Subject: Tracked bomb disposal robot with a camera arm

Hello,

Our technical service equips police bomb disposal teams. We need a remotely driven tracked robot with a slewing arm that carries a camera up to a suspect object, so that nobody has to walk there first. We would take 20 a year and look after them in our own workshops, so worn parts must be replaceable with ordinary tools.

It travels in a van with a load space 1.8 m long, 1.35 m wide and 1.4 m high, arm included. The tail lift takes 450 kg. On site it must reach 10 km/h on the flat, climb a 30 degree slope, turn on the spot, and stand with at least 100 mm clear under its belly. The driver must see ahead and behind.

The camera has to get within 100 mm of the ground, 400 mm out from one side of the vehicle, and also look through a window 1.5 m up. The arm's end must carry 5 kg of our own instruments, and must stay where it is when power fails.

A working day is 6 hours on one charge. Our chargers and spare packs are 48 V. Two people must be able to change the battery without taking the arm off. The robot works in rain and mud and is hosed down afterwards. Anyone standing on either side must be able to stop tracks and arm by hand.

This is a middle-priced product: cost counts, but a robot that strands itself beside a device costs us more. Processes and suppliers are up to you.

Regards,
Head of equipment

# The design

**What the slope, the turn and the arm ask for**

I plan on 350 kg. My estimate of all the parts is nearer 400 kg, so I check traction at that. With 7% rolling resistance, a 30 degree slope takes 3,924 × (0.50 + 0.06) = 2.2 kN, or 1.1 kN a track. Turning on the spot drags the tracks sideways. At a friction of 0.8 over 889 mm of ground contact that is 0.8 × 3,924 × 0.889 / 4 = 698 Nm. Across tracks 990 mm apart it takes 705 N a track, plus 137 N of rolling.

At the arm's end, 5 kg sits up to 1,124 mm from the elbow. That is 55 Nm, and with forearm, head, instrument plate and some margin about 86 Nm.

**A fork, so that the battery gets out from under the arm**

Six hours call for a large pack: 48 V and 100 Ah, 395 × 360 × 225 mm and 43 kg. It belongs low and central, which puts it under the arm's column. Lifting it out through the deck would mean removing the arm. Ending the hull behind the battery would free it, but would leave only the front two wheels of each side, with 341 mm of ground contact against a 990 mm track spacing.

So the closed hull ends at a bulkhead, and two hollow prongs run on aft to carry the rear wheels and idlers. The battery slides through a hatch on to runners in the 470 mm bay between them. To lift it there by its sunk handles, two people would lean over the tracks with 21.5 kg each at almost half a metre's reach, which can injure their backs. So every robot is delivered with a low trolley, which is loose equipment and not in the model: a plywood bed on four castors, 450 mm long, 440 wide to pass between the prongs, and 146 high, level with the runners, with its front edge bevelled. With the runners' two stop screws out, one person holds the trolley against the runners and the other draws the pack aft on to it. It rolls clear of the tracks and is lifted there, close to the body. The castors need firm ground.

**Plate work for twenty machines**

Twenty a year pays for no moulds or dies. The hull is laser-cut and folded S235 sheet, welded between S355 side plates 4.76 mm thick. Threaded bosses are turned, welded in and tapped afterwards, so that welding can't spoil their threads. Deck, lid and arm seat are 6.35 mm aluminium on a foam gasket. A spacer at each screw stops the foam at 2.5 mm. The arm's four bolts pull its seat down on steel bosses, so the gasket carries none of their preload.

**Two motors, two tracks**

One motor with a steering differential would save a motor, but turning on the spot needs the tracks to run opposite ways. Each track therefore has its own 3 kW servo motor and 20:1 planetary reducer. The motor's 9.55 Nm gives 191 Nm, about 175 after losses. On the sprocket's 137.5 mm pitch radius that pulls 1.27 kN.

The sprocket's mid-plane lies 105 mm outside the hull, and its shaft runs in two 6208 bearings 40 mm apart. At the 300 Nm peak the track pulls 2.2 kN, which puts 2.2 × 94 / 40 = 5.2 kN on the outer bearing. The inner rings turn under that pull, so their seats are ground for a press fit.

**Springs under the cameras**

Rigid wheels would be cheaper, but at driving speed every stone would reach the cameras. Each road wheel hangs on a swing arm with greased bronze bushes and a coil-over damper. Front springs are 70 N/mm, rear ones 35, because battery, drives and arm lie forward. At ride height they are compressed by 15 and 8 mm and work on a 71 mm lever against the wheel's 110. That carries 4 × 675 + 4 × 180 N = 3.4 kN, about the weight without wheels, swing arms and the lower run of track. A rubber sleeve on a steel peg takes the last of the travel.

The idler slides 75 mm forward to free the track and 15 mm back to tension it. A screw draws it, and two bolts clamp it.

**An arm that leaves its motors behind**

A gearmotor in the elbow would be simple to control. One like the shoulder's weighs 9.4 kg and would add 9.4 × 9.81 × 0.495 = 46 Nm at the shoulder. A 3 kN linear actuator of 2.8 kg, pinned between two posts on the turret, pulls the forearm's tail instead.

The price is that shoulder and elbow depend on each other. The elbow has its full 40 to 135 degrees only with the upper link 60 to 88 degrees above level. With the link level it has 115 to 135. The controller has to move both together.

The actuator's lever shrinks as the arm opens. With the link at 60 degrees and the elbow at 135 it is 32.5 mm, giving 97 Nm against a load of 86 × cos 15° = 83.

The pull also reaches the shoulder. With the link at 80 degrees, 70 Nm over 30 mm is 2.3 kN, passing 149 mm from the shoulder's axis. That is 347 Nm backwards, less 83 of weight, so the shoulder holds 264 Nm. Its 2,000:1 gearmotor is rated at 350.

The upper link is milled from 63.5 mm aluminium plate, because it needs bearing seats and a fork in one piece. The forearm is laser-cut from 19 mm plate.

**Slewing on a fixed gear**

Column and turret turn on two 32010 tapered bearings round a hollow spindle, which also takes cables. The stretched arm has about 139 Nm of weight moment, so on a 30 degree slope slewing takes 139 × sin 30° = 70 Nm. The drive gives 140, through a 400:1 gearhead and a 26-tooth pinion on a 78-tooth gear. The gear is fixed and the motor rides with the turret. The turn is 340 degrees, with a stop that protects the cables. The 20 degrees left out lie across the far track.

**A head set by hand**

A motor at the tip would load every joint behind it. The head is clamped over two friction washers instead: 10 kN × 0.2 × 12 mm × 2 faces = 48 Nm wet, where head and payload ask 12. The operator eases one nut to reset it, so it can't be re-aimed from a distance.

Instruments hang by four M6 screws on an aluminium plate under the head, 84 × 50 × 4.76 mm. Beside the head, their weight would always twist the stem that carries it. Underneath, in the arm's plane, it does so only on a slope or off centre. A set screw holds the stem at each end. Tightened to 5 Nm, it presses with about 4.2 kN, and friction at its tip and on the wall opposite holds 4,200 N × 0.15 × (3 + 5) mm = 5.0 Nm. With their centre 80 mm off the stem's axis, 5 kg ask 3.9 at most.

**Stopping, power and cables**

A latching stop button stands on each prong, inside the hull's outline, and is pressed from beside the track. One channel opens the main contactor. The other removes drive torque and closes the brakes. The elbow's screw locks itself. A separate 12 V supply keeps radio and cameras alive after a stop.

The traction controllers sit on the side plates, which carry their heat away. Outside, the shoulder motor's cable has 650 mm free between deck and turret, and the longest wrap takes 560. The elbow and head leads cross the shoulder in a loop behind the link.

**Building and servicing**

Weld, tap and coat the hull first. Then fit drives, suspension, wheels, tracks and skirts, then the electronics tray, then the arm from the base up. Deck and battery go in last and come out first. The arm stands on its own seat, so the deck comes off alone. Bearings, seals, dampers, tracks and screws are stock items.

**Check against the brief**

- Van: met. The chassis is 1,535 mm long, 1,550 with the idlers fully back, and 1,208 wide. Parked with the link at 48 degrees, the elbow at 109.5, slewed 33 degrees off aft toward the near side and the head turned down, the arm stays inside that outline at 1,260 high.
- 450 kg: met on the estimate of 400; to be weighed.
- 10 km/h: met. 240 rpm gives 12.4.
- 30 degrees: met, 151 Nm against 175, if the ground grips. Turning takes 842 N × 0.1375 m = 116 Nm.
- Belly: met, 125 mm standing. It falls to 100 with every wheel at full bump. Beside the hull, along the tracks, swing arms and skirts hang down to about 72 mm.
- View ahead and behind: met, by two cameras forward and one aft.
- Camera low: met. With the link level, the elbow at 135 degrees and the head in line with the forearm, the head's front is about 35 mm up and 502 mm out from the near side. With instruments 100 mm deep under the head, it still comes down to about 90.
- Camera high: met, up to about 1.95 m with the head level. Left in line with the forearm, as for the ground, it reaches 1.5 m looking about 9 degrees up.
- 5 kg: met, if the load's centre lies no further out than the head's front and no more than 80 mm off the stem's axis. Drives, clamp and set screws carry that, with a thin margin at the open elbow. Plate and screws weigh about 55 g and take 0.6 Nm of it. Whether your instruments fit the plate's four holes, 68 × 34 mm apart, is still to be checked.
- Holding without power: met by the clamp, 48 Nm against 12, and the locking screw, 3 kN against 2.6. The brakes' holding torque is still to be specified: at the motors, the shoulder asks 0.13 Nm and the slew 0.06.
- 6 hours: to be tested. 4.8 kWh allows an average of 800 W. Rolling non-stop at 10 km/h takes 275 N × 2.78 m/s = 764 W before losses, so I have to ask you how much of the day is driving.
- 48 V: met for the voltage. Whether your packs fit the bay, and your chargers suit lithium iron phosphate, is still to be checked.
- Rain and hosing: to be tested. The slew gearmotor is listed without a protection class, so a sealed one must be chosen first.
- Battery change: met with the trolley, on firm ground, but lid, hatch, battery and runners have twenty screws between them, besides those of the terminals.
- Stops on both sides: met for reach and function, with each button 287 mm in from the skirt. But the hand passes over the running track, so a guard over its upper run there must still be drawn.
- Workshop repair: met for bearings, bushes, tracks and drives, with spanners, hex keys, a hook spanner, a puller, a press and a hot-air gun for the glued joints.
- Cost: not costed; suppliers' quotes are needed before release.

Three more weak spots stay open. Near the open elbow the shoulder could overload the actuator, so the controller limits its current by the two measured angles; that limit has to be proved on the first machine. The tread passes 15.5 mm under the deck with no scraper, so packed mud can rub there; one must be added. The tensioner has no recoil spring, so a stone caught in the track loads the idler directly; it needs a spring, or an axle calculated for that load.

design.py (build123d, millimetres) builds the pieces and their assembly, and ends with product, the parts list, where each made piece names the folder of its shop programs. Its other words: bodies: what moves as one, the first standing still; joins: how the copies of a body hold; joints: a tree, each at 0 in the pose drawn; stops: copies that meet at the end of a range; loops: pins that close a linkage; couples: gears, screws, belts and cables; rolls: how it runs on the floor; springs: their two ends; cables: drawn only; order: each copy with the way it comes from, and how far; show: about six seconds of the product at work; along: threaded on before the wire is fixed; bends: pressed aside as the other moves; yearly: how many are made in a year; spec: the ratings, loads, sizes and flows of such a product; drives: what moves each axis; tools: tool points with their payload; tolerances: datums, sizes and fits that matter, by piece. Part 1 of 5:

FILE: design.py
"""Tracked bomb disposal robot: a forked steel hull on two sprung rubber tracks, with a slewing camera arm."""

from itertools import accumulate
from math import acos, atan2, cos, degrees, hypot, pi, radians, sin, sqrt, tan

from build123d import *


# ---------------------------------------------------------------- stock and standards
T15, T19, T23, T27, T30, T34, T48, T64, T95, T127, T159, T190 = 1.52, 1.9, 2.28, 2.66, 3.04, 3.42, 4.76, 6.35, 9.53, 12.7, 15.88, 19.05
BEND_R = 4
LEAD = 0.5  # lead-in on every turned corner
EDGE_BREAK = 0.4  # on the cut edges of plates and links that a hand meets; not drawn
PRESS, RUN, SLIP = 0.05, 0.05, 0.02  # interference, running clearance and the play of a ring that is pushed on, all on the diameter
SEAT, WHEEL_SEAT, CUP_SEAT = 0.025, 0.035, 0.04  # interference of the outer rings: N7 for ball bearings, its tight end where they turn, P7 for tapered cups
SHAFT_SEAT = 0.01  # interference of the drive shafts' inner rings, which turn under the track's pull: the middle of k6
PITCH = {3: 0.5, 4: 0.7, 5: 0.8, 6: 1, 8: 1.25, 10: 1.5, 12: 1.75, 16: 2}
TAP_DRILL = {3: 2.5, 4: 3.3, 5: 4.2, 6: 5, 8: 6.8, 10: 8.5, 12: 10.2, 16: 14}
CLEAR = {3: 3.4, 4: 4.5, 5: 5.5, 6: 6.6, 8: 9, 10: 11, 12: 13.5}
SPANNER = {3: 5.5, 4: 7, 5: 8, 6: 10, 8: 13, 10: 16, 12: 18, 16: 24}
CAP_HEAD = {3: (5.5, 2.5), 4: (7, 3), 5: (8.5, 4), 6: (10, 5), 8: (13, 6), 10: (16, 8), 12: (18, 10)}  # ISO 4762: head, key
BUTTON_HEAD = {3: (5.7, 2), 4: (7.6, 2.5), 5: (9.5, 3), 6: (10.5, 4), 8: (14, 5), 10: (17.5, 6)}  # ISO 7380: head, key
NUT_HEIGHT, THIN_NUT = {5: 4.7, 6: 5.2, 8: 6.8, 10: 8.4, 12: 10.8, 16: 14.8}, {8: 4, 16: 8}  # ISO 4032 and 4035
HEX_HEAD = {8: 5.3, 10: 6.4, 12: 7.5}  # ISO 4017
WASHER = {8: (8.4, 16, 1.6), 10: (10.5, 20, 2), 12: (13, 24, 2.5)}  # ISO 7089
LARGE_WASHER = {8: (8.4, 24, 2), 10: (10.5, 30, 2.5)}  # ISO 7093
HEAVY_WASHER = {6: (6.4, 17, 3), 8: (8.4, 21, 4), 12: (13, 30, 6)}  # DIN 7349: on a pin's shoulder it spans the relief, and the thread centres it
SUNK = 2.24  # ISO 10642: head over thread diameter
FINE = 1.5  # pitch of glands, panel threads and the spindle's nut
KEY_W, KEY_H, KEY_L, KEY_SEAT, KEY_WAY = 10, 8, 40, 5, 3.3  # DIN 6885 A, for the 35 shafts
KEY_TURNS = (0, 180)  # two keys share the torque at every shaft end
SHAFT_D = 35
B6004, B6204, B6205, B6207, B6208, B32010 = (20, 42, 12), (20, 47, 14), (25, 52, 15), (35, 72, 17), (40, 80, 18), (50, 80, 20)  # bore, outside, width
HEX_LARGE, HEX_MID, HEX_SMALL = 31.75, 22.225, 12.7
STUB_L = 21.5
STUB = [(16, STUB_L - 3, 1.3), (13, 3)]  # M16 end with its relief; turned tables run (diameter, length, chamfer)
PIN_END, PIVOT_END = [(6.2, 2), (8, 13, 0.9)], [(9.4, 3), (12, 20, 1.2)]  # M8 end of a 12 pin and M12 end of a 20 pin, each after its relief
SIDES = (-1, 1)

# ---------------------------------------------------------------- hull
HULL_HALF, BAY_HALF, HULL_L = 390, 235, 1310
FLOOR_Z, HULL_TOP, NOSE_Z = 125, 472, 322
GLACIS_X = 190
BULKHEAD_X, PRONG_KNEE_X, PRONG_END_Z = 655, 1196, 432
PRONG_SEAM_X = PRONG_KNEE_X - 4
FRAME_T = T64
INNER_HALF, FRAME_Z = HULL_HALF - T48, HULL_TOP - FRAME_T
TUB_T, PRONG_T = T23, T19
FLOOR_TOP = FLOOR_Z + TUB_T
PRONG_IN = BAY_HALF + PRONG_T
PRONG_W, PRONG_Y = INNER_HALF - PRONG_IN, (INNER_HALF + PRONG_IN) / 2
TUB_PATH = [(0, FRAME_Z), (0, NOSE_Z), (GLACIS_X, FLOOR_Z), (HULL_L, FLOOR_Z)]
SHELF_X, SHELF_Z = 1214, 400  # each prong's skin steps down to a shelf between its walls, which drains aft
PRONG_PATH = [(HULL_L, FLOOR_TOP), (HULL_L, SHELF_Z), (SHELF_X, SHELF_Z), (PRONG_KNEE_X, HULL_TOP), (BULKHEAD_X, HULL_TOP)]
GASKET_T, GASKET_GAP = 4, 2.5  # soft foam, squeezed down to a spacer at each screw
SPACERS = {4: (4.3, 7), 6: (6.4, 12), 8: (8.4, 16)}  # bore and outside, for each thread
SPACER_HOLES = {d: round(0.96 * outside, 1) for d, (_, outside) in SPACERS.items()}  # the foam keeps them
DECK_Z = HULL_TOP + GASKET_GAP
DECK_TOP = DECK_Z + T64
DECK_FRONT, DECK_REAR, DECK_HALF, DECK_NOSE_HALF, DECK_CORNER_X = -50, 665, 465, 320, 62
DECK_BEVEL = 4.5  # along both sides, at the chamfer mill's 45 degrees
LID_X, LID_HALF, SEAM = 556, 210, 0.5
LIP_X, LIP_HALF = -47, 305
OPENING_X, OPENING_HALF = (34, 536), 362
SERVICE_X, SERVICE_HALF, SIDE_WINDOW_Y = (576, 634), 201, 240
FRONT_BOLTS = [(-36, 138 * k) for k in range(-2, 3)]
# The arm stands on a seat of its own, so that the deck comes off alone; a strap closes their seam from below
SEAT_Y, STRAP_R, STRAP_INNER = 78, 148, (322, 100)
DECK_SCREWS = [(260, 376), (260, -376), (450, -376), (640, -376), (600, -225), (546, -10)]  # flush and painted over
STRAP_SCREWS, SEAT_SCREWS = [(281, 262), (294, 102), (418, 23)], [(450, 376), (640, 376)]
LID_SCREWS = [(x, s * y) for s in SIDES for x in (566, 644) for y in (66, 197)]
FRONT_EYES = [(17, s * 285) for s in SIDES]
REAR_EYE_X = 1176
EYE_BOSS_D, EYE_BOSS_L, EYE_BAR = 25.4, 24, (25.4, T190)
EYE_RING, EYE_HOLE, EYE_COLLAR, EYE_H, EYE_SHANK = 54, 30, 30, 53, 20.5  # DIN 580 M12
RAIL_X, RAIL_L, RAIL_H, RAIL_TOP = 690, 370, 31.75, 481
MEMBER, MEMBER_WALL = 38.1, 2.4
DECK_BOSS_D, DECK_BOSS_HOLE = 22.225, 22.5
DECK_BOSS_L = DECK_Z - FRAME_Z + MEMBER + 3
BOSS_D, BOSS_SPIGOT = 38.1, 25
WELD_PLAY = 0.3
BEARER, BEARER_X, BEARER_Y, BEARER_BLOCK = T190, 230, 193.5, 60  # square tube, with a solid end for the battery's screw
BEARER_L = BULKHEAD_X - T48 - BEARER_BLOCK - BEARER_X
GUIDE_H, GUIDE_PATH = 26, [(BEARER_X + 20, 0), (BULKHEAD_X - 40, 0), (BULKHEAD_X - T48 - 3, 6)]  # 1 clear of the battery's foot, flared at the hatch
RUNNER_W, RUNNER_Z = 70, FLOOR_TOP + BEARER - T23  # the battery slides out on two runners in the bay
RUNNER_Y, RUNNER_STOP_X = BAY_HALF - RUNNER_W / 2, 1100  # a screw's head stops it; with the screws out, it slides on to a trolley
RUNNER_PATH = [(700, RUNNER_Z - 6), (724, RUNNER_Z), (RUNNER_STOP_X + 14, RUNNER_Z)]
HATCH_OPENING, HATCH, HATCH_Z = (416, 235), (456, 267), 262.5
HATCH_SCREWS = [(i * 219, k * 125) for i in (-1, 0, 1) for k in (-1, 0, 1) if i or k]
PANEL_Z = 432
BREAKER_Y, ISOLATOR_Y, BREATHER_Y, CHARGER_Y = -170, -85, 0, 85
BREAKER_D, ISOLATOR_D, BREATHER_D, CHARGER_D, PANEL_SCREW_Y = 12, 44, 12, 28, 32
PANEL_SCREWS = [(y + s * PANEL_SCREW_Y, PANEL_Z) for y in (ISOLATOR_Y, CHARGER_Y) for s in SIDES]
# A stop button stands upright on each shelf, inside the hull's outline, and is pressed from beside the track
STOP_D, STOP_X, STOP_DEPTH, BUTTON_PAD_D = 22, 1260, 40, 44
BUTTON_COLLAR, COLLAR_WALL, COLLAR_GAP = (60, 32), 2, (34, 14)  # as high as the mushroom; a gap on each side lets the hand in
STOP_Z = SHELF_Z + T48 + COLLAR_WALL
ANTENNA, ANTENNA_H, ANTENNA_GLAND = (630, 440), 190, (612, 345)  # upright on the deck behind the column, outside the sweep of its cables
ANTENNA_SCREWS = [(ANTENNA[0] + s * 22, ANTENNA[1]) for s in SIDES]

# ---------------------------------------------------------------- cameras and glands on the deck
CAMERA, CAMERA_LIFT = (36, 70, 40), 6
CAMERAS = [(68, -378, 0), (68, 378, 0), (622, 0, 180)]  # x, y, heading
CAMERA_GLANDS, REAR_GLAND = [(68, -351), (68, 351)], (600, 300)
CAMERA_TOP = CAMERA_LIFT + CAMERA[2]
BRACKET_W, BRACKET_BACK, BRACKET_FRONT, BRACKET_TOE = 70, 22, -20, 52
BRACKET_TOP_HOLES, BRACKET_FOOT_HOLES = [(2, s * 16) for s in SIDES], [(42, s * 22) for s in SIDES]
BRACKET_PATH = [(BRACKET_TOE, T23), (BRACKET_BACK + T23, T23), (BRACKET_BACK + T23, CAMERA_TOP + T23), (BRACKET_FRONT, CAMERA_TOP + T23)]
ARM_GLANDS = [(308, 322), (450, 345)]

# ---------------------------------------------------------------- tracks: 180 x 72 x 46
TRACK_Y, TRACK_W, TRACK_PITCH, TRACK_LINKS = 495, 180, 72, 46
CARCASS, LUG_H, HORN_H, HORN_Y, HORN_W = 10, 14, 22, 21, 16
SPROCKET, TEETH = (134, 300), 12
SPROCKET_R = TEETH * TRACK_PITCH / (2 * pi) - CARCASS / 2
TOOTH_H, TOOTH_ROOT, TOOTH_TIP, WINDOW_L, WINDOW_W = 17, 28, 14, 36, 20
SPROCKET_BORE, SPROCKET_PCD, SPROCKET_BOLTS, SPROCKET_TURN = 60, 96, 5, 80
SPROCKET_WINDOW = [(66, -26, 6), (102, -52, 6), (116, 0, 40), (102, 52, 6), (66, 26, 6)]
WHEEL_D, IDLER_D, ROLLER_D, WHEEL_W, RIM_W, RIM_WEB, RIM_WALL = 139.7, 177.8, 110, 126, 28, T34, 3.05  # the rims are rings of stock tube
WHEEL_Z = LUG_H + CARCASS + WHEEL_D / 2
WHEEL_X = (225, 566, 840, 1114)
ROLLER_X, ROLLER_Z = (546, 792), 380  # the tread passes 15.5 under the deck, more than the height of its lugs
IDLER = (1372.5, 138)
WHEEL_IN = TRACK_Y - WHEEL_W / 2
DRUM_D, RIM_BORE, WAIST_D, WHEEL_BORE = 80, 54, 60, 42
RIM_PCD, RIM_SCREWS, RIM_TAP = 68, 3, 11  # flush and painted over
TRACK_WHEELS = [(*SPROCKET, SPROCKET_R), (WHEEL_X[0], WHEEL_Z, WHEEL_D / 2), (WHEEL_X[-1], WHEEL_Z, WHEEL_D / 2), (*IDLER, IDLER_D / 2),
                *[(x, ROLLER_Z, ROLLER_D / 2) for x in ROLLER_X[::-1]]]
BEARING_SINK, CAP_D, CAP_GAP = 2, 56, 0.5  # each bearing lies behind a cap that stands with the axle and runs in the hub's mouth as a labyrinth
SEAT_L = BEARING_SINK + B6204[2]
WHEEL_SEATS = [(B6204[1] - WHEEL_SEAT, SEAT_L), (WHEEL_BORE, WHEEL_W - 2 * SEAT_L), (B6204[1] - WHEEL_SEAT, SEAT_L)]
CAP = [(28, CAP_GAP, 0), (B6204[1] - 2 * CAP_GAP, BEARING_SINK, 0.3), (CAP_D, BEARING_SINK - CAP_GAP)]
INNER_CAP = CAP, [(B6204[0] + RUN, 2 * BEARING_SINK, 0.3)]
OUTER_CAP = [*CAP, (34, 1.5)], [(B6204[0] + RUN, 3, 0.3), (16.5, 2.5, 0.3)]  # it is the nut's washer too
WHEEL_HUB = [(RIM_BORE - RUN, RIM_WEB), (DRUM_D, WHEEL_W - 2 * RIM_WEB), (RIM_BORE - RUN, RIM_WEB)], WHEEL_SEATS
WHEEL_RIM, IDLER_RIM = (([(d, RIM_W, 1.2)], [(d - 2 * RIM_WALL, RIM_W, 0)]) for d in (WHEEL_D, IDLER_D))
RETURN_ROLLER = [(ROLLER_D, RIM_W, 1.2), (WAIST_D, WHEEL_W - 2 * RIM_W), (ROLLER_D, RIM_W, 1.2)], WHEEL_SEATS
BEARING_SPACER = [(25.4, WHEEL_W - 2 * SEAT_L, 0.3)], [(20.4, WHEEL_W - 2 * SEAT_L, 0)]

# ---------------------------------------------------------------- skirts
SKIRT_Y, SKIRT_T, SKIRT_FOOT = 595, T30, 142
SKIRT_ARCS = [(300, SKIRT_FOOT), (252, 152), (216, 180), (160, 246), (108, 310), (91, 362), (128, 401), (280, 416), (470, 417), (900, 367),
              (1346, 246), (1418, 198), (1450, 138), (1412, 82), (1335, 90), (1250, 127), (1157, SKIRT_FOOT)]  # start, middle, end, middle, ...
STANDOFFS = [(374, 158), (963, 158)]
SLOT_W, SLOT_H, SLOT_Z = 12, 30, 181
SLOT_X = [457 + 46 * k for k in range(17) if k != 11]
CROSS, CROSS_L, CROSS_W = (274, 304), 112, 12
SKIRT_WINDOW = [(1284, 232, 5), (1300, 158, 5), (1424, 158, 4), (1400, 190, 30), (1350, 220, 30)]

# ---------------------------------------------------------------- suspension
ARM_IN = HULL_HALF + T159
ARM_OUT = ARM_IN + T127
ARM_AXLE, ARM_EAR = (110, -95), (100, 0)
ARM_DROOP, ARM_SWING = -6, 12  # from the ride height as drawn: the damper's end, and full bump; the rubber stop takes the last 4 degrees
ARM_OUTLINE = [(0, 0, 26), (*ARM_AXLE, 22), (*ARM_EAR, 18)]
ARM_WINDOW = [(30, -6, 6), (100, -68, 6), (90, -18, 6), (76, 0, 6)]
ARM_BORE, BUSH_OD, BUSH_FLANGE, BUSH_LIP, BUSH_L, PIVOT_D, PIVOT_L = 32, 24, 30, 1.5, 18, 20, 50
TRAIL = (-1, 1, 1, 1)  # the first arm leads, the others trail
PIVOT_Z = WHEEL_Z - ARM_AXLE[1]
DAMPER_L, DAMPER_LEAN, DAMPER_Y, DAMPER_EYE, DAMPER_W, DAMPER_SEAT = 125, 45, 445, 12, 24, 22
DAMPER_TOP = (ARM_EAR[0] - DAMPER_L * sin(radians(DAMPER_LEAN)), DAMPER_L * cos(radians(DAMPER_LEAN)))
DAMPER_STROKE = 30  # 7 of it are left at full bump
DAMPER_SAG = hypot(DAMPER_TOP[0] - ARM_EAR[0] * cos(radians(ARM_DROOP)), DAMPER_TOP[1] - ARM_EAR[0] * sin(radians(ARM_DROOP))) - DAMPER_L
COIL_OD, COILS = 48, [(7, 70, 96), (5.5, 35, 89)]  # wire, N/mm and free length: the two front stations carry battery, drives and arm
BUMP_D, BUMP_L, BUMP, PEG_D, PEG_SPIGOT = 44, 28.5, (63, 51.8), 30, 12  # under its rubber, the peg stops the first wheel short of the sprocket's teeth
STOP_PEG = [(PEG_SPIGOT, T48 + T34), (PEG_D - RUN, BUMP_L)]
DOUBLER, DOUBLER_NOTCH = [(0, 0, 50), (*BUMP, 20)], ((-40, -31), 40)  # inside the side plate, round each pivot's boss; the notch clears a standoff's
BUSH = [(BUSH_FLANGE, BUSH_LIP, 0.3), (BUSH_OD + PRESS, BUSH_L)], [(PIVOT_D + PRESS, BUSH_LIP + BUSH_L, 0.3)]  # the bore closes as it is pressed in
PIVOT_HUB_D = 37
PIVOT_HUB = [(ARM_BORE, T127), (PIVOT_HUB_D, PIVOT_L - T127)], [(BUSH_OD, PIVOT_L)]
HULL_BOSS = [(BOSS_SPIGOT, T48), (BOSS_D, ARM_OUT - HULL_HALF)], [(16, T48 + ARM_OUT - HULL_HALF, 0)]
CORNERS = 2 / sqrt(3)  # a hexagon's size over its corners
END_TAP = 15  # depth of the M8 in axles and standoffs
PIVOT_PIN = [*STUB, (HEX_LARGE * CORNERS, ARM_IN - HULL_HALF - BUSH_LIP - 0.1, 2), (PIVOT_D - RUN, PIVOT_L + 2 * BUSH_LIP + 0.2, 0.3), *PIVOT_END]
AXLE_END = SKIRT_Y - T127
WHEEL_AXLE = [*STUB, (HEX_LARGE * CORNERS, WHEEL_IN - BEARING_SINK - ARM_OUT, 2), (B6204[0] - SLIP, BEARING_SINK + WHEEL_W - 0.5), (13, 3),
              (16, AXLE_END - WHEEL_IN - WHEEL_W - 2.5, 1.3)]
DAMPER_PIN = [*STUB, (HEX_MID * CORNERS, DAMPER_Y - DAMPER_W / 2 - 0.1 - ARM_OUT, 1.5), (DAMPER_EYE - RUN, DAMPER_W + 0.2), *PIN_END]
SKIRT_STANDOFF = [*STUB, (HEX_MID * CORNERS, SKIRT_Y - ARM_OUT, 1.5)]
SKIRT_SPACER = [(19.05, T127)], [(CLEAR[8], T127, 0)]

# ---------------------------------------------------------------- tensioners, about the idler's axle
# Run forward, the idler gives 143 of slack, and the track's horns pass over the wheels. Both clamp bolts are reached from between the tracks.
RETRACT, TAKE_UP = 75, 15
CLAMP_SCREWS, DRAW_PIN_X, PAD_END = [(35, s * 31) for s in SIDES], 40, 80
TENSION_PAD = [(-116, -13, 6), (-62, -49, 10), (68, -49, 8), (PAD_END, -25, 8), (PAD_END, 25, 8), (68, 49, 8), (-116, 49, 6)]
PAD_SLOT = 16.5  # the axle's stub and the draw pin run in it
TENSION_PLATE = [(0, 0, 22), (*CLAMP_SCREWS[0], 14), (DRAW_PIN_X, 0, 20), (*CLAMP_SCREWS[1], 14)]
DRAW_PIN, DRAW_L = [(16 - RUN, T127 + T159)], 55
YOKE_FRONT = -35
TENSION_YOKE = [(YOKE_FRONT, -16, 6), (40, -16, 6), (52, 30, 10), (20, 68, 10), (YOKE_FRONT, 68, 4)]
JACK_L, JACK_GAP, JACK_HEIGHT, LUG, LUG_EDGE = 50, TAKE_UP + 1, T127 / 2, (T190, 31.75), 10

# ---------------------------------------------------------------- track drives, along the shaft from the hull's outer face
DRIVE_PILOT, DRIVE_FLANGE, DRIVE_FLANGE_T, DRIVE_PCD, DRIVE_BOLTS = 95, 140, 12, 120, 6
DRIVE_BEARINGS, DRIVE_SEAL, DRIVE_SEAL_AT = (2, 42), (40, 62, 7), 64
REDUCER_SPIGOT, REDUCER_PILOT, DRIVE_SHIM = 6, 2, (70, 79.9)
REDUCER_SCREWS = [(0, s * DRIVE_PCD / 2) for s in SIDES]  # they hold the gearmotor on its pilot while the housing is off
DRIVE_SPACER = [(B6208[1] - 0.2, 22)], [(71, 22)]  # between the outer rings, so that pressing them in spares the balls
PILOT_L, SHAFT_START, HUB_AT, HUB_L, HUB_FLANGE_T = 2.5, -55, 74, 50, 14
SPROCKET_AT = TRACK_Y - T127 / 2 - HULL_HALF
DRIVE_HOUSING = ([(DRIVE_PILOT, PILOT_L), (DRIVE_FLANGE, DRIVE_FLANGE_T), (98, 60)],
                 [(B6208[1] - SEAT, PILOT_L + DRIVE_BEARINGS[1] + B6208[2]), (DRIVE_SEAL[1], 12)])
DRIVE_SEAT, SEAL_TRACK = (B6208[0] + SHAFT_SEAT, 19), (DRIVE_SEAL[0] - SLIP, 13)  # the outer bearing slips over the seal's track without scoring it
DRIVE_SHAFT = [(SHAFT_D - 0.02, 56), DRIVE_SEAT, (48, 22), DRIVE_SEAT, SEAL_TRACK, (SHAFT_D - 0.02, HUB_L - 1)]
DRIVE_KEYS, SHAFT_TAP = (-29, HUB_AT + 24), 26
SPROCKET_HUB = ([(SPROCKET_BORE, SPROCKET_AT - HUB_FLANGE_T - HUB_AT), (120, HUB_FLANGE_T), (SPROCKET_BORE - 0.05, HUB_AT + HUB_L - SPROCKET_AT)],
                [(SHAFT_D, HUB_L)])
END_WASHER_D = 50
REDUCER_L, MOTOR_L, MOTOR_FRAME, MOTOR_PCD, MOTOR_SHAFT, TRACK_RATIO = 115, 250, 130, 145, 22, 20
MOTOR_PLUGS, PLUG_R, PLUG_ANGLE = [(-140, 30), (-190, 22), (-230, 20)], 82, -45  # power, brake and encoder

# ---------------------------------------------------------------- slew, heights from the floor; u runs along the arm, v away from the viewer
COLUMN_X, COLUMN_Y, SLEW = 418, 160, -50
FLANGE_D, FLANGE_BOLT = 254, 83
FLANGE_BOLTS = [(i * FLANGE_BOLT, k * FLANGE_BOLT) for i in SIDES for k in SIDES]
FLANGE_TOP = DECK_TOP + T127
# inside the column
MODULE, GEAR_TEETH, PINION_TEETH, BACKLASH, ROOT_FILLET = 2.5, 78, 26, 0.15, 1
PINION_U = MODULE * (GEAR_TEETH + PINION_TEETH) / 2
GEAR_Z, GEAR_W, GEAR_WEB, GEAR_BORE, GEAR_PCD, GEAR_SCREWS, STOP_R = 512, 20, 10, 60, 88, 6, 72
PINION_W, PINION_BORE, PINION_KEY = 22, 19, (6, 2.8)
SLEW_GEAR = [(MODULE * (GEAR_TEETH + 2), GEAR_W, 0)], [(GEAR_BORE, GEAR_WEB), (172, GEAR_W - GEAR_WEB)]
SLEW_PINION = [(MODULE * (PINION_TEETH + 2), PINION_W, 0)], [(PINION_BORE, PINION_W)]
DRIVE_PLATE_Z, LOWER_BEARING_Z, UPPER_BEARING_Z, TURRET_Z = 540, 555, 655, 735
DRIVE_PLATE_TOP, COLUMN_TOP = DRIVE_PLATE_Z + T95, TURRET_Z - T159
FOOT_RING, TOP_RING, RING_SQUEEZE = (44, 3), (126, 2), 0.8  # O-rings: bore and cord, and the part of the cord that the gap leaves
SPINDLE_PILOT, SPINDLE_BORE, ENCODER_SEAT, ENCODER_Z = (50, T127 - RING_SQUEEZE * FOOT_RING[1]), 24, 40, 692
SPINDLE_Z = FLANGE_TOP - SPINDLE_PILOT[1]
SLEW_SPINDLE = [(SPINDLE_PILOT[0] - 0.05, SPINDLE_PILOT[1]), (110, GEAR_Z - FLANGE_TOP), (GEAR_BORE - 0.03, LOWER_BEARING_Z - GEAR_Z),
                (B32010[0] - SLIP, UPPER_BEARING_Z + B32010[2] - 3.5 - LOWER_BEARING_Z), (47.5, 3), (50, 15.5, 1), (ENCODER_SEAT, 18)]
COLUMN_SPIGOT, COLUMN_WAIST, COLLAR_D, COLLAR_Z, COLUMN_POCKET = (92, 4), 120, 178, 655, 124
COLUMN_Z = DRIVE_PLATE_TOP - COLUMN_SPIGOT[1]
POCKET_Z = UPPER_BEARING_Z + B32010[2]
COLUMN = ([(COLUMN_SPIGOT[0] - 0.1, COLUMN_SPIGOT[1]), (COLUMN_WAIST, COLLAR_Z - DRIVE_PLATE_TOP), (COLLAR_D, COLUMN_TOP - COLLAR_Z, 1)],
          [(B32010[1] - CUP_SEAT, LOWER_BEARING_Z + B32010[2] - COLUMN_Z), (72, UPPER_BEARING_Z - LOWER_BEARING_Z - B32010[2]), (B32010[1] - CUP_SEAT, B32010[2]),
           (COLUMN_POCKET, COLUMN_TOP - POCKET_Z - RING_SQUEEZE * TOP_RING[1]), (TOP_RING[0] + 2 * TOP_RING[1], RING_SQUEEZE * TOP_RING[1], 0.3)])
SLEW_SEAL = (60, 80, 8)
PLATE_PCD, PLATE_SCREWS, COLLAR_R, ENCODER_R = 106, 6, 76, 52
COLLAR_ANGLES, DOWEL_ANGLES, SWITCH_ANGLES = (0, 35, 145, 180, 215, 325), (17.5, 197.5), (165, 195)
SLEW_MOTOR_D, SLEW_MOTOR_L, SLEW_MOTOR_SPIGOT, SLEW_MOTOR_PCD, DRIVE_LOBE, PINION_HOLE = 76, 186, 40, 60, 43, 72
SLEW_MOTOR_Z = DRIVE_PLATE_TOP + T95
MOTOR_PLATE_SCREWS, MOTOR_PLATE_DOWELS, MOTOR_PLATE_EAR = [(88, s * 50) for s in SIDES], [(76, s * 20) for s in SIDES], 10
SLEW_STOP, SWITCH_GAP, SWITCH_L = (22.225, T95, 16.5), 1, 40
SLEW_MIDDLE, SLEW_SWING = -90, 170  # the arm works ahead, on the near side and aft; its blind sector lies across the far track
# covers
SHROUD_R, SHROUD_T, SHROUD_Z, SHROUD_TOP, SHROUD_SLOPE, SHROUD_OPEN = 106, T27, 496, 683, 0.2, 55
RING_Z, SHROUD_HOLE = 655, (221, 608)  # the hole by its angle and height
ANCHOR, ANCHOR_LOOP = (168, 620), (15, 5.5)  # a clip on the shroud takes the shoulder cable's loop round with the turret
GUARD_T, GUARD_Z, GUARD_TOP, GUARD_U, GUARD_TAB, GUARD_KNEE, GUARD_FLAT, GUARD_CREASE_R = T15, 606, 750, 120, 70, 55, 4, 14
GUARD_SCREW_ANGLE, GUARD_SCREW_Z, GUARD_SPARE_Z = 63, (634, 672), 705
GUARD_LID_U, GUARD_HOLE_D = 56, 56
COVER_U, COVER_Z, COVER_HOLE, MESH_OPEN = 97, 507, 28, 18  # the shroud is a closed ring round the gear, but for the mesh inside the pinion's cover
COVER_H = DRIVE_PLATE_TOP - COVER_Z

# ---------------------------------------------------------------- turret and shoulder
SHOULDER, LINK_V, LINK_T = (-24, 832), -26, 63.5
LINK_FAR, LINK_NEAR = LINK_V + LINK_T / 2, LINK_V - LINK_T / 2
NEAR_CHEEK_V, NEAR_CHEEK_R, NEAR_CHEEK_FOOT = -80, 62, 45
FAR_CHEEK_V, FAR_CHEEK_R, FAR_CHEEK_FOOT, FAR_CHEEK_LIP = 60, 70, 50, 66
HUB_PCD, HUB_BOLTS, HUB_TURN = 64, 6, 93
ACTUATOR_V, ACTUATOR_FOOT, ACTUATOR_GAP, ACTUATOR_EYE = 32, (-163, 886), 20.8, 12
TURRET_PLATE = [(22, -86, 4), (22, 86, 4), (-182, 86, 6), (-182, 6, 6), (-105, 6, 6), (-105, -86, 6)]
POST = [(-10, 0), (50, 0), (50, 52, 24), (10, 82, 10), (10, 124, 20), (14, 164, 12), (-14, 164, 12), (-10, 124, 20)]
POST_W, TIES, TIE, TIED_CABLE = 20, (846, 852), (0.5, 2.5), (-14.5, 14)  # two ties hold the arm cable to the posts
STOP_BOLT = (28, LINK_V)
HEEL, HEEL_R, HEEL_BLEND = (64, 145), 10, 14  # radius and angle of a heel on the link's root, which meets a block at 123 degrees
HEEL_STOP, HEEL_STOP_U = (T190, 31.75, 37), -16
TURRET_GLANDS = [(0, ACTUATOR_V), (6, 6)]
# inside the shoulder
SENSOR_D, SENSOR_L, SENSOR_WAY, SENSOR_WAY_ANGLE = 16, 17, 5, 243
TRUNNION_FLANGE, TRUNNION_SHIM = 11.5, (25, 32, 0.5)  # the shim takes up what welding leaves between the cheeks
TRUNNION_L = LINK_NEAR - NEAR_CHEEK_V - T95 + B6205[2]
TRUNNION = [(86, TRUNNION_FLANGE), (31, TRUNNION_L - B6205[2] - TRUNNION_SHIM[2] - TRUNNION_FLANGE, 0), (B6205[0] - SLIP, TRUNNION_SHIM[2] + B6205[2])], [(SENSOR_D, TRUNNION_L)]
PILOT_PLUG = [(SENSOR_D - SLIP, T95 + 3), (34, 2)]
LINK_HUB_D, LINK_HUB_T, LINK_HUB_PCD, LINK_HUB_TAP, LINK_HUB_RELIEF = 90, 10, 68, 18, (44, 2)
LINK_BORE, LINK_HUB_L = B6205[1], LINK_T - B6205[2]  # hub and bearing share one bore, and the outer ring stops on the hub's end
SHOULDER_HUB = [(LINK_HUB_D - 0.4, LINK_HUB_T), (LINK_BORE - SLIP, LINK_HUB_L - LINK_HUB_T)], [(SHAFT_D, LINK_HUB_L - LINK_HUB_RELIEF[1]), LINK_HUB_RELIEF]
FAR_BEARING_V = FAR_CHEEK_V + T190 - B6207[2]
SHOULDER_SHAFT = [(SHAFT_D - 0.02, 46), (43, FAR_BEARING_V - LINK_FAR), (B6207[0], 18), (SHAFT_D - 0.02, 50)]
SHOULDER_KEYS, MAGNET, MAGNET_SEAT = (23, 146), (6, 3), 1.5
GEARMOTOR_PCD, GEARMOTOR_BOLTS, SHOULDER_RATIO = 124, 6, 2000
SHOULDER_REDUCER_L, SHOULDER_MOTOR_L, SHOULDER_MOTOR_DROP, TIE_SEAT = 102, 98, 28, 48
TIE_BOLTS = [(-SHOULDER_MOTOR_DROP, s * 36) for s in SIDES]

# ---------------------------------------------------------------- links
UPPER_L, UPPER_ANGLE, ROOT_R, ELBOW_R, FLANK_R = 495, 48, 52, 40, (8000, 1900)
UPPER_HOLES = [(117, -6, 55), (203, -6, 42), (278, -1, 22), (354, 0, 38)]  # along, across, diameter
FORK_X, FORK_GAP, FORK_R, LINK_EDGE = 354, 3, 10, 1.5
FORK_W = T190 + 2 * FORK_GAP
# Inside the elbow, along its axis from the link's far face
# The pin is clamped in the forearm and turns in a ball bearing in each cheek, 43 apart: they take the actuator's offset pull.
CHEEK_T = (LINK_T - FORK_W) / 2
ELBOW_WAY, ELBOW_LIP, ELBOW_TAP = 44, 31, 20  # the near bearing and the pin's flange pass the way in the far cheek
ELBOW_PIN = [(B6205[0] - SLIP, B6205[2] - 0.5), (31, CHEEK_T + FORK_GAP - B6205[2] - 6), (40, 6), (B6004[0] - SLIP, T190 + FORK_GAP + B6004[2] - 0.5)]
ELBOW_COLLAR = [(BUSH_OD + PRESS, 17), (40, FORK_GAP - 1), (26, 1, 0)], [(B6004[0] + PRESS, 17 + FORK_GAP)]
ELBOW_SENSOR, ELBOW_CAP_SCREWS, ELBOW_CAP_TAP = (20, 5.5), (62, 3), 11
ELBOW_CAP = [(72, 7, 1)], [(ELBOW_WAY, 1, 0), (ELBOW_SENSOR[0], 6, 0.3)]
# The switches see the tail as the elbow opens to 135 degrees, and the belly as it folds to 40. They are of reduction factor 1, and so are
# sure of the aluminium at 1.6, where they stand 1 from it
ELBOW_SWITCHES, SIGHT_HOLE = [(UPPER_L - 91, 8), (UPPER_L - 100, -25)], 8  # a hole in the near cheek looks on to the first
FOLD_STOP, FOLD_STOP_AT, FOLD_STOP_TAP = ([(19.05, 14)], [(CLEAR[8], 14, 0)]), (114, -24), 13  # meets the link at 37 degrees; the tail pin does at 138
STRUT_FOOT, SPARE_HOLES, STUD_TAP = (274, -24), [(297, -28), (250, -28), (232, -31)], 14
FORE_L, FORE_ANGLE, TAIL, TAIL_R, TIP_R = 915, -22.5, (-90, -19), 42, 29
TAIL_EAR_R, TAIL_EAR_ANGLE, TAIL_EAR_BLEND = 10, 156, 4  # a round ear on the tail's rim
FORE_BACK, FORE_BELLY = [(30, 41), (250, 50), (600, 46)], [(220, -35), (500, -20), (720, -19)]
FORE_HOLES = [(250, 8, 61), (447, 13, 50), (649, 14, 38), (798, 8, 24)]
FORE_FAR, FORE_NEAR = LINK_V + T190 / 2, LINK_V - T190 / 2
CLIPS = [(107, -2, 0), (202, 9, 30), (350, 30, 0), (550, 28, -2), (720, 17, -8)]  # along, across, lean; the last three are blind
LINK_CLIPS, CLIP_TAP, CLIP_LOOP = [(160, 12, 0), (300, 12, 0)], 10, (14, 4.5)
STRUT_HEAD, STRUT_SCREWS = (41, 31), [(62, 22), (78, 28), (74, 10)]
STRUT_BRACKET = [(68, 2, 3), (83, 2, 3), (86, 36, 3), (37, 39.5, 4), (31, 29, 4)]
STRUT_V, STRUT_EYE, STRUT_W, STRUT_TUBE = -72, 8, 10, 115
STUD_END = [(STRUT_EYE - RUN, STRUT_W + 0.2, 0.2), (4.5, 1.6), (6, 10, 0.7)]
LOWER_STUD = [(8, 9, 0.9), (6.2, 2), (HEX_SMALL * CORNERS, LINK_NEAR - STRUT_V - STRUT_W / 2 - 0.1, 0.8), *STUD_END]
UPPER_STUD = [*LOWER_STUD[:2], (HEX_SMALL * CORNERS, FORE_NEAR - T127 - STRUT_V - STRUT_W / 2 - 0.1, 0.8), *STUD_END]
TAIL_SEAT, TAIL_FLANGE, TAIL_TAP = (25, 18.5), (40, 2.5), 20
TAIL_PIN = [(TAIL_SEAT[0] + PRESS, TAIL_SEAT[1]), TAIL_FLANGE, (25, ACTUATOR_V - 10.1 - FORE_FAR - TAIL_FLANGE[1]), (ACTUATOR_EYE - RUN, 20.2), *PIN_END]
ACTUATOR_SHUT, ACTUATOR_STROKE, ACTUATOR_HOUSING, ACTUATOR_TUBE = 380, 200, 116, 348
ACTUATOR_SEAT = 86  # the tube's foot in the nose, ahead of gear and thrust bearing; 60 of the rod stay in the tube when it is right out
ACTUATOR_ROD = ACTUATOR_SHUT - ACTUATOR_SEAT - 2

# ---------------------------------------------------------------- tip and head
TIP_ANGLE, TIP_SWING = 13, (-90, 45)  # from level as drawn; down and up from the forearm's line
TIP_STOP_R, TIP_STOP_ANGLES = 19, (95, 140)  # with the stop screw in the second hole, the swing is 45 down and 90 up
BLOCK_L, BLOCK_H, BLOCK_R, BLOCK_T, BLOCK_NOSE = 58, 44, 27, 38.1, (2, 9)  # the front is flat for 9 each side of the stem, and falls back 2
FRICTION_T, BLOCK_ROOT, STEM_SOCKET = 3.18, 32, 20  # the stop screw runs through both friction washers and keys them
BLOCK_GAP = T190 + 2 * FRICTION_T
BLOCK_CHEEK = (BLOCK_T - BLOCK_GAP) / 2
# The block is a fork, which the bolt clamps on the forearm over two friction washers; the faces under them are left bare. Four nested disc
# springs, 0.5 down from their free height, keep 10 kN on both. Wet, at a friction of 0.2 and a radius of only 12, they hold 48 N m, where head
# and payload ask 12. Bolt and nut turn with the fork, so a knock doesn't undo them; the nut is eased a quarter turn to set the head
TIP_SPRING, TIP_BOLT_L, TIP_BORE = (10.2, 28, 6.2), 60, 10.1
ARC_W, ARC_PLAY = 9.5, degrees(0.5 / TIP_STOP_R)  # a slot in the near cheek; its ends stop the swing on the head of an M5 screw
ARC_ENDS = TIP_STOP_ANGLES[0] - TIP_SWING[1] + ARC_PLAY, TIP_STOP_ANGLES[0] - TIP_SWING[0] - ARC_PLAY
BLOCK_FAR = LINK_V + BLOCK_T / 2
STEM_D = 15.875
STEM = [(12 - SLIP, 18, 1), (14, 4), (STEM_D, 72), (12, 13), (10 - SLIP, 11, 1)]
STEM_L, STEM_HOLE, STEM_SCREW_L = 89, 4, 16
STEM_SCREWS, DIMPLE = [(-9, STEM[0][0] / 2), (STEM_L + 6.5, STEM[-1][0] / 2)], (6.1, 1.5)  # from below, each in a dimple that clocks the head upright
HEAD, HEAD_L, HEAD_R, HEAD_EDGE, HEAD_GLAND_Z = 50, 62, 9, 3, 20
HEAD_SEAT, HEAD_ROOM, HEAD_SCREW, HEAD_TAP, BEZEL_HOLE = (38, 26), (28, 49), 18, 8, 28
HEAD_SOCKET = (10, 11.5)  # blind, so that no water gets along the stem to the camera
CAMERA_PEG, PEG_HOLE = (0, 16.5), (3.5, 4)  # clocks the camera in its seat
HEAD_RING, HEAD_STEP = (34, 2), 3.5
HEAD_SCREWS = [(i * HEAD_SCREW, k * HEAD_SCREW) for i in SIDES for k in SIDES]
# Instruments hang under the head, in the arm's plane, so that their weight doesn't twist the stem; the plate leaves the stem's screw free
INSTRUMENT_PLATE, INSTRUMENT_PLATE_Z = (50, 84), 36  # along and across; its middle from the head's rear face
INSTRUMENT_HOLES, INSTRUMENT_SCREWS = [(i * 17, k * 34) for i in SIDES for k in SIDES], [(x, k * 13) for x in (-17, -4) for k in SIDES]

# ---------------------------------------------------------------- electrics
BATTERY, BATTERY_X, BATTERY_STEP, BATTERY_FOOT = (395, 360, 225), 250, (60, 35), 404
GRIP, GRIP_BAR = (130, 64, 44), 16  # the pocket of a handle, and its bar
BATTERY_SCREW_X, TERMINAL_X = 605, 600  # both under the deck's lid
PLUS_Y, MINUS_Y, CHARGE_Y, CAN_Y = -130, 30, 150, -20
FUSE_Y = PLUS_Y, CHARGE_Y
BATTERY_SCREWS = [(BATTERY_SCREW_X, s * BEARER_Y) for s in SIDES]
TERMINAL_H = BATTERY[2] - 15
KEEPER = [(-16, 0), (-0.5, 0), (-0.5, 3.3), (18, 3.3), (24, 6), (24, 13, 3), (-16, 13, 3)]  # from the battery's front
BATTERY_Z = FLOOR_TOP + BEARER
TAB, TAB_Z, MOUNT_D, MOUNT_H = (36, 56), 361.5, 20, 20
TRAY_X, TRAY_HALF = (40, 310), 355
TRAY_MOUNTS = [(x, s * 343) for s in SIDES for x in (58, 292)]
TRAY_WINDOWS = [(235, 162, 110, 56), (100, 0, 80, 60), (90, -270, 70, 100), (100, -120, 70, 126), (100, 120, 70, 126), (232, 318, 76, 36)]  # centre and size
CONTROLLER = (428, 364)  # each traction controller lies on heat paste on its side plate, which is its heat sink
TRAY_Z = TAB_Z + T64 + MOUNT_H
TRAY_TOP = TRAY_Z + T64
FOOT_T = 3
UNITS = {  # body size, pitch of the four or two M4 holes, places on the tray
    "Traction controller": ((160, 120, 46), (176, 100), []),
    "Brake chopper": ((110, 70, 36), (126, 0), [(210, -280)]),
    "Fan": ((25, 60, 60), (0, 70), [(110, 245)]),
    "Arm converter": ((130, 80, 40), (146, 0), [(215, 245)]),
    "Logic converter": ((56, 52, 22), (72, 0), [(206, 90)]),
    "Radio": ((96, 66, 24), (112, 0), [(230, -168)]),
    "Video encoder": ((76, 52, 24), (92, 0), [(130, 322)]),  # reached with the deck slid 300 aside
    "Contactor": ((52, 52, 56), (68, 0), [(206, -88)]),
    "Precharge resistor": ((40, 16, 16), (56, 0), [(200, -30)]),
    "Dump resistor": ((16, 40, 16), (0, 56), [(74, 250)]),  # in the fan's draught
    "Fuse block": ((36, 96, 22), (0, 108), [(284, -70)]),
    "Return bar": ((24, 80, 14), (0, 96), [(284, 56)]),
}
BOARD, BOARD_T, BOARD_CORNER, BOARD_LIFT = (100, 160), 1.6, 3, 8
BOARD_HOLES = [(i * 45, k * 75) for i in SIDES for k in SIDES]
BOARDS = [(100, -120), (100, 120)]  # control board, arm driver board
CONTROL_SOCKETS = {"supply": (0, 70), "precharge": (40, 58), "coil": (40, 36), "near stop": (40, 12), "far stop": (40, -10), "fan": (40, -32),
                   "radio": (40, -56), "traction": (-34, -62), "video": (-40, -42), "arm": (-40, 20), "battery": (-40, 50)}
ARM_SOCKETS = {"supply": (-12, 70), "shoulder": (40, 44), "slew": (40, 0), "actuator": (40, -40), "camera": (26, -70), "encoder": (-10, -70), "sensor": (8, -70),
               "control": (-40, -58), "traction": (-40, 58), "dump": (-44, 44)}
POWER_PLUGS, PLUG_PEG = [("supply", 8, 0), ("shoulder", 10.9, 270)], 3.2  # Mega-Fit headers: half the spacing of their pegs, their turn, and the pegs' offset


# ================================================================ sketches and cutters
def polar(r, angle, centre=(0, 0)):
    return centre[0] + r * cos(radians(angle)), centre[1] + r * sin(radians(angle))


def circle_of(pcd, count, start=0):
    return [polar(pcd / 2, start + 360 * k / count) for k in range(count)]


def turned_by(point, angle, origin=(0, 0)):
    return polar(hypot(*point), angle + degrees(atan2(point[1], point[0])), origin)


def radial(angle, r, z):
    return Plane((*polar(r, angle), z), z_dir=(*polar(1, angle), 0))


def length_of(table):
    return sum(step[1] for step in table)


def outline(corners):
    """A polygon through (x, y) or (x, y, corner radius)."""
    with BuildSketch() as sketch:
        Polygon(*[c[:2] for c in corners], align=None)
        for x, y, r in (c for c in corners if len(c) == 3):
            fillet(sketch.vertices().sort_by_distance((x, y, 0))[0], r)
    face = sketch.face()
    return face if face.normal_at().Z > 0 else -face

def tangents(circles):
    """For each circle (x, y, r), taken anticlockwise, the direction of the point where a taut band leaves it."""
    return [degrees(atan2(b[1] - a[1], b[0] - a[0]) - acos((a[2] - b[2]) / hypot(b[0] - a[0], b[1] - a[1])))
            for a, b in zip(circles, circles[1:] + circles[:1])]


def wrapped(circles, grow=0):
    """The shape inside a taut band round the circles."""
    leave = tangents(circles)
    with BuildSketch() as sketch:
        with BuildLine():
            for k, (x, y, r) in enumerate(circles):
                nx, ny, nr = circles[(k + 1) % len(circles)]
                CenterArc((x, y), r + grow, leave[k - 1], (leave[k] - leave[k - 1]) % 360)
                Line(polar(r + grow, leave[k], (x, y)), polar(nr + grow, leave[k], (nx, ny)))
        make_face()
    return sketch.face()


def bends_of(path):
    """The turn at each corner of a path, positive to the left."""
    ways = [degrees(atan2(b[1] - a[1], b[0] - a[0])) for a, b in zip(path, path[1:])]
    return [(b - a + 180) % 360 - 180 for a, b in zip(ways, ways[1:])]


def bent(path, t):
    """The section of a sheet that lies to the left of the path, standing on the XZ plane."""
    turns = [0, *bends_of(path), 0]
    ways = [degrees(atan2(b[1] - a[1], b[0] - a[0])) for a, b in zip(path[:1] + path[:-1], path[1:2] + path[1:])]
    other = [polar(t / cos(radians(turn / 2)), way + 90 + turn / 2, p) for p, way, turn in zip(path, ways, turns)]
    right = [(*p, BEND_R + t * (turn > 0)) if turn else p for p, turn in zip(path, turns)]
    left = [(*p, BEND_R + t * (turn < 0)) if turn else p for p, turn in zip(other, turns)]
    return Plane.XZ * outline(right + left[::-1])


def contour(table, inside=False):
    """(radius, z) along a turned table, with a chamfer on each corner that faces an end."""
    way, points = -1 if inside else 1, []
    sizes = [way * step[0] for step in table]
    for k, (step, top) in enumerate(zip(table, accumulate(s[1] for s in table))):
        r, bottom, c = step[0] / 2, top - step[1], step[2] if len(step) == 3 else LEAD
        low, high = (c * all(sizes[k] > s + 2 * c for s in others) for others in (sizes[:k], sizes[k + 1:]))
        points += [(r - way * low, bottom), (r, bottom + low)] if low else [(r, bottom)]
        points += [(r, top - high), (r - way * high, top)] if high else [(r, top)]
    return points


def section(outside, inside=None):
    """The half section of a turned piece, from z = 0 up."""
    bore = contour(inside, True) if inside else [(0, 0), (0, length_of(outside))]
    return Plane.XZ * outline(contour(outside) + bore[::-1])


def drill_depth(d, depth):
    return depth + 2.5 * PITCH[d]


def tapped(d, depth):
    """The cutter for a blind thread that goes down from z = 0, with the drill's run-out and point."""
    r, floor = TAP_DRILL[d] / 2, drill_depth(d, depth)
    with BuildPart() as cutter:
        revolve(Plane.XZ * outline([(0, 0), (d / 2, 0), (d / 2, -depth), (r, -depth), (r, -floor), (0, -floor - r * tan(radians(31)))]), Axis.Z)
    return cutter.part


def drilled(d, depth):
    """The cutter for a blind hole that goes down from z = 0, with the drill's point."""
    with BuildPart() as cutter:
        revolve(Plane.XZ * outline([(0, 0), (d / 2, 0), (d / 2, -depth), (0, -depth - d / 2 * tan(radians(31)))]), Axis.Z)
    return cutter.part


def countersunk(d, t):
    """The cutter for an ISO 10642 screw through a plate whose face is at z = 0."""
    head, r = SUNK * d / 2, CLEAR[d] / 2
    with BuildPart() as cutter:
        revolve(Plane.XZ * outline([(0, 0), (head, 0), (r, r - head), (r, -t), (0, -t)]), Axis.Z)
    return cutter.part


def holes(places, d):
    """Cuts round holes in the open sketch."""
    with Locations(*places):
        Circle(d / 2, mode=Mode.SUBTRACT)


def block(x, y, z, mode=Mode.ADD):
    """A box between the given limits, in the open part."""
    with Locations((x[0], y[0], z[0])):
        Box(x[1] - x[0], y[1] - y[0], z[1] - z[0], align=Align.MIN, mode=mode)


def disc(d, z0, z1, at=(0, 0), mode=Mode.ADD):
    """A cylinder along z, in the open part."""
    with Locations((*at, (z0 + z1) / 2)):
        Cylinder(d / 2, abs(z1 - z0), mode=mode)


def barrel(d, x0, x1, mode=Mode.ADD):
    """A cylinder along x, in the open part."""
    with Locations(Plane.YZ.offset((x0 + x1) / 2)):
        Cylinder(d / 2, x1 - x0, mode=mode)


def hexagon(flats, z=0):
    with BuildSketch(Plane.XY.offset(z)) as sketch:
        RegularPolygon(flats / 2, 6, major_radius=False)
    return sketch.sketch


def key_shape(z, x):
    """A parallel key's outline, centred at height z on a plane square to x."""
    with BuildSketch(Plane.YZ.offset(x)) as sketch:
        with Locations((0, z)):
            SlotOverall(KEY_L, KEY_W, rotation=90)
    return sketch.sketch


def key_seats(heights):
    """Cuts a pair of seats at each height of the open shaft."""
    for z in heights:
        for turn in KEY_TURNS:
            extrude(Rot(0, 0, turn) * key_shape(z, SHAFT_D / 2 - KEY_SEAT), KEY_H, mode=Mode.SUBTRACT)


def keyways(z0, z1):
    """Cuts both keyways in the open hub."""
    block((-SHAFT_D / 2 - KEY_WAY, SHAFT_D / 2 + KEY_WAY), (-KEY_W / 2, KEY_W / 2), (z0, z1), Mode.SUBTRACT)


def gear_teeth(teeth):
    """Involute teeth of 20 degrees, the first on +x."""
    pitch_r = MODULE * teeth / 2
    base, root, tip = pitch_r * cos(radians(20)), pitch_r - 1.25 * MODULE, pitch_r + MODULE
    involute = lambda r: tan(acos(min(base / r, 1))) - acos(min(base / r, 1))
    half = lambda r: degrees((pi * MODULE / 2 - BACKLASH) / (2 * pitch_r) + involute(pitch_r) - involute(r))
    with BuildSketch() as sketch:
        with BuildLine():
            for k in range(teeth):
                a = 360 * k / teeth
                for s in SIDES:
                    ThreePointArc(*[polar(r, a + s * half(r)) for r in (root, pitch_r, tip)])
                ThreePointArc(polar(tip, a - half(tip)), polar(tip, a), polar(tip, a + half(tip)))
                Line(polar(root, a + half(root)), polar(root, a + 360 / teeth - half(root)))
        make_face()
        fillet(sketch.vertices().filter_by(lambda v: hypot(v.X, v.Y) < root + 0.01), ROOT_FILLET)
    return sketch.face()


def turned(outside, inside=None):
    with BuildPart() as piece:
        revolve(section(outside, inside), Axis.Z)
    return piece.part


def turned_from_hexagon(table, flats, end_tap=0):
    with BuildPart() as piece:
        revolve(section(table), Axis.Z)
        extrude(hexagon(flats), length_of(table), mode=Mode.INTERSECT)
        if end_tap:
            with Locations((0, 0, length_of(table))):
                add(tapped(8, end_tap), mode=Mode.SUBTRACT)
    return piece.part


def swing_stations():
    """For each road wheel of one side: the arm's way, its pivot, the damper's top and the bump stop."""
    pivots = [(x - way * ARM_AXLE[0], PIVOT_Z) for x, way in zip(WHEEL_X, TRAIL)]
    return [(way, (x, z), (x + way * DAMPER_TOP[0], z + DAMPER_TOP[1]), (x + way * BUMP[0], z + BUMP[1])) for way, (x, z) in zip(TRAIL, pivots)]


def unit_holes(name):
    along, across = UNITS[name][1]
    return sorted({(i * along / 2, k * across / 2) for i in SIDES for k in SIDES})


STATIONS = swing_stations()
CONTROLLER_SCREWS = [(CONTROLLER[0] + x, CONTROLLER[1] + z) for x, z in unit_holes("Traction controller")]
NIPPLE = radial(0, PIVOT_HUB_D / 2, PIVOT_L / 2)
PIVOTS, DAMPER_TOPS, BUMP_STOPS = ([station[k] for station in STATIONS] for k in (1, 2, 3))
OUTER_BOSSES = [*DAMPER_TOPS, *[(x, ROLLER_Z) for x in ROLLER_X], *STANDOFFS]
COLUMN_BOLTS = [(COLUMN_X + x, COLUMN_Y + y) for x, y in FLANGE_BOLTS]
CAMERA_FEET = [turned_by(p, heading, (x, y)) for x, y, heading in CAMERAS for p in BRACKET_FOOT_HOLES]
SUNK_SCREWS = SEAT_SCREWS + DECK_SCREWS + STRAP_SCREWS + LID_SCREWS
UNIT_SCREWS = [(x + u, y + v) for name in UNITS for x, y in UNITS[name][2] for u, v in unit_holes(name)]
BOARD_POSTS = [(x + u, y + v) for x, y in BOARDS for u, v in BOARD_HOLES]
COLLAR_SCREWS, COLLAR_DOWELS = ([polar(COLLAR_R, a) for a in angles] for angles in (COLLAR_ANGLES, DOWEL_ANGLES))
SLEW_MOTOR_BOLTS = [(PINION_U + u, v) for u, v in circle_of(SLEW_MOTOR_PCD, 4, 45)]
SLEW_SWITCHES = [polar(STOP_R, a) for a in SWITCH_ANGLES]
STOP_SCREW = polar(STOP_R, SLEW_MIDDLE)
ENCODER_SCREWS = circle_of(2 * ENCODER_R, 2)
TIP_STOPS = [polar(TIP_STOP_R, a, (FORE_L, 0)) for a in TIP_STOP_ANGLES]
GUARD_SCREWS = [(s * GUARD_SCREW_ANGLE, z) for s in SIDES for z in GUARD_SCREW_Z]


# ================================================================ hull
def prong_corners(t):
    return [(HULL_L, FLOOR_Z), (HULL_L, PRONG_END_Z, BEND_R + t), (PRONG_KNEE_X, HULL_TOP, BEND_R + t), (BULKHEAD_X, HULL_TOP)]


def make_side_plate():
    with BuildPart() as piece:
        with BuildSketch():
            add(outline([TUB_PATH[0], *[(*p, BEND_R + TUB_T) for p in TUB_PATH[1:3]], *prong_corners(PRONG_T), (BULKHEAD_X, FRAME_Z)]))
            holes(PIVOTS + OUTER_BOSSES, BOSS_SPIGOT + WELD_PLAY)
            holes([SPROCKET], DRIVE_PILOT + WELD_PLAY)
            holes([(SPROCKET[0] + x, SPROCKET[1] + y) for x, y in circle_of(DRIVE_PCD, DRIVE_BOLTS)], CLEAR[8])
            holes([(SPROCKET[0] + x, SPROCKET[1] + y) for x, y in REDUCER_SCREWS], CLEAR[6])
            holes(BUMP_STOPS, PEG_SPIGOT + WELD_PLAY)
            holes(CONTROLLER_SCREWS, 4)
        extrude(amount=T48)
    return piece.part


def make_tub():
    """Front plate, glacis and floor in one sheet; the floor runs on under both prongs."""
    with BuildPart() as piece:
        extrude(bent(TUB_PATH, TUB_T), INNER_HALF, both=True)
        block((BULKHEAD_X, HULL_L), (-PRONG_IN, PRONG_IN), (FLOOR_Z, FLOOR_TOP), Mode.SUBTRACT)
    return piece.part


def make_bulkhead():
    """Closes the hull toward the bay, and carries the battery hatch and the switches"""
    with BuildPart() as piece:
        with BuildSketch():
            with Locations((0, (FLOOR_TOP + FRAME_Z) / 2)):
                Rectangle(2 * INNER_HALF, FRAME_Z - FLOOR_TOP)
            with Locations((0, HATCH_Z)):
                RectangleRounded(*HATCH_OPENING, 3, mode=Mode.SUBTRACT)
            with Locations([(s * PRONG_Y, 290) for s in SIDES]):
                SlotOverall(260, 100, rotation=90, mode=Mode.SUBTRACT)
            holes([(y, HATCH_Z + z) for y, z in HATCH_SCREWS] + PANEL_SCREWS, 4)
            for y, d in ((BREAKER_Y, BREAKER_D), (ISOLATOR_Y, ISOLATOR_D + 0.5), (BREATHER_Y, BREATHER_D), (CHARGER_Y, CHARGER_D + 0.5)):
                holes([(y, PANEL_Z)], d)
        extrude(amount=T48)
    return piece.part


def make_prong_wall():
    with BuildPart() as piece:
        block((BULKHEAD_X, PRONG_SEAM_X), (FLOOR_Z, HULL_TOP), (0, PRONG_T))
    return piece.part


def make_prong_end():
    """The rest of the prong's inner wall, behind its seam."""
    with BuildPart() as piece:
        extrude(outline([(PRONG_SEAM_X, FLOOR_Z), *prong_corners(PRONG_T)[:-1], (PRONG_SEAM_X, HULL_TOP)]), PRONG_T)
    return piece.part


def make_prong_skin():
    with BuildPart() as piece:
        extrude(bent(PRONG_PATH, PRONG_T), PRONG_W / 2, both=True)
        disc(CLEAR[12], HULL_TOP - PRONG_T, HULL_TOP, (REAR_EYE_X, 0), Mode.SUBTRACT)
        disc(STOP_D + 2, SHELF_Z - PRONG_T, SHELF_Z, (STOP_X, 0), Mode.SUBTRACT)
    return piece.part


def make_button_pad():
    return make_ring(STOP_D, BUTTON_PAD_D, T48)


def frame_shape():
    with BuildSketch() as sketch:
        half = [(BULKHEAD_X, HULL_HALF), (0, HULL_HALF), (0, LIP_HALF + 45), (LIP_X, LIP_HALF, 8)]
        add(outline(half + [(c[0], -c[1], *c[2:]) for c in half[::-1]]))
        with Locations((sum(OPENING_X) / 2, 0)):
            RectangleRounded(OPENING_X[1] - OPENING_X[0], 2 * OPENING_HALF, 6, mode=Mode.SUBTRACT)
        for y0, y1 in ((-OPENING_HALF, -SIDE_WINDOW_Y), (-SERVICE_HALF, SERVICE_HALF), (SIDE_WINDOW_Y, OPENING_HALF)):
            with Locations((sum(SERVICE_X) / 2, (y0 + y1) / 2)):
                RectangleRounded(SERVICE_X[1] - SERVICE_X[0], y1 - y0, 14, mode=Mode.SUBTRACT)
        holes(FRONT_EYES, EYE_BOSS_D + WELD_PLAY)
    return sketch.sketch
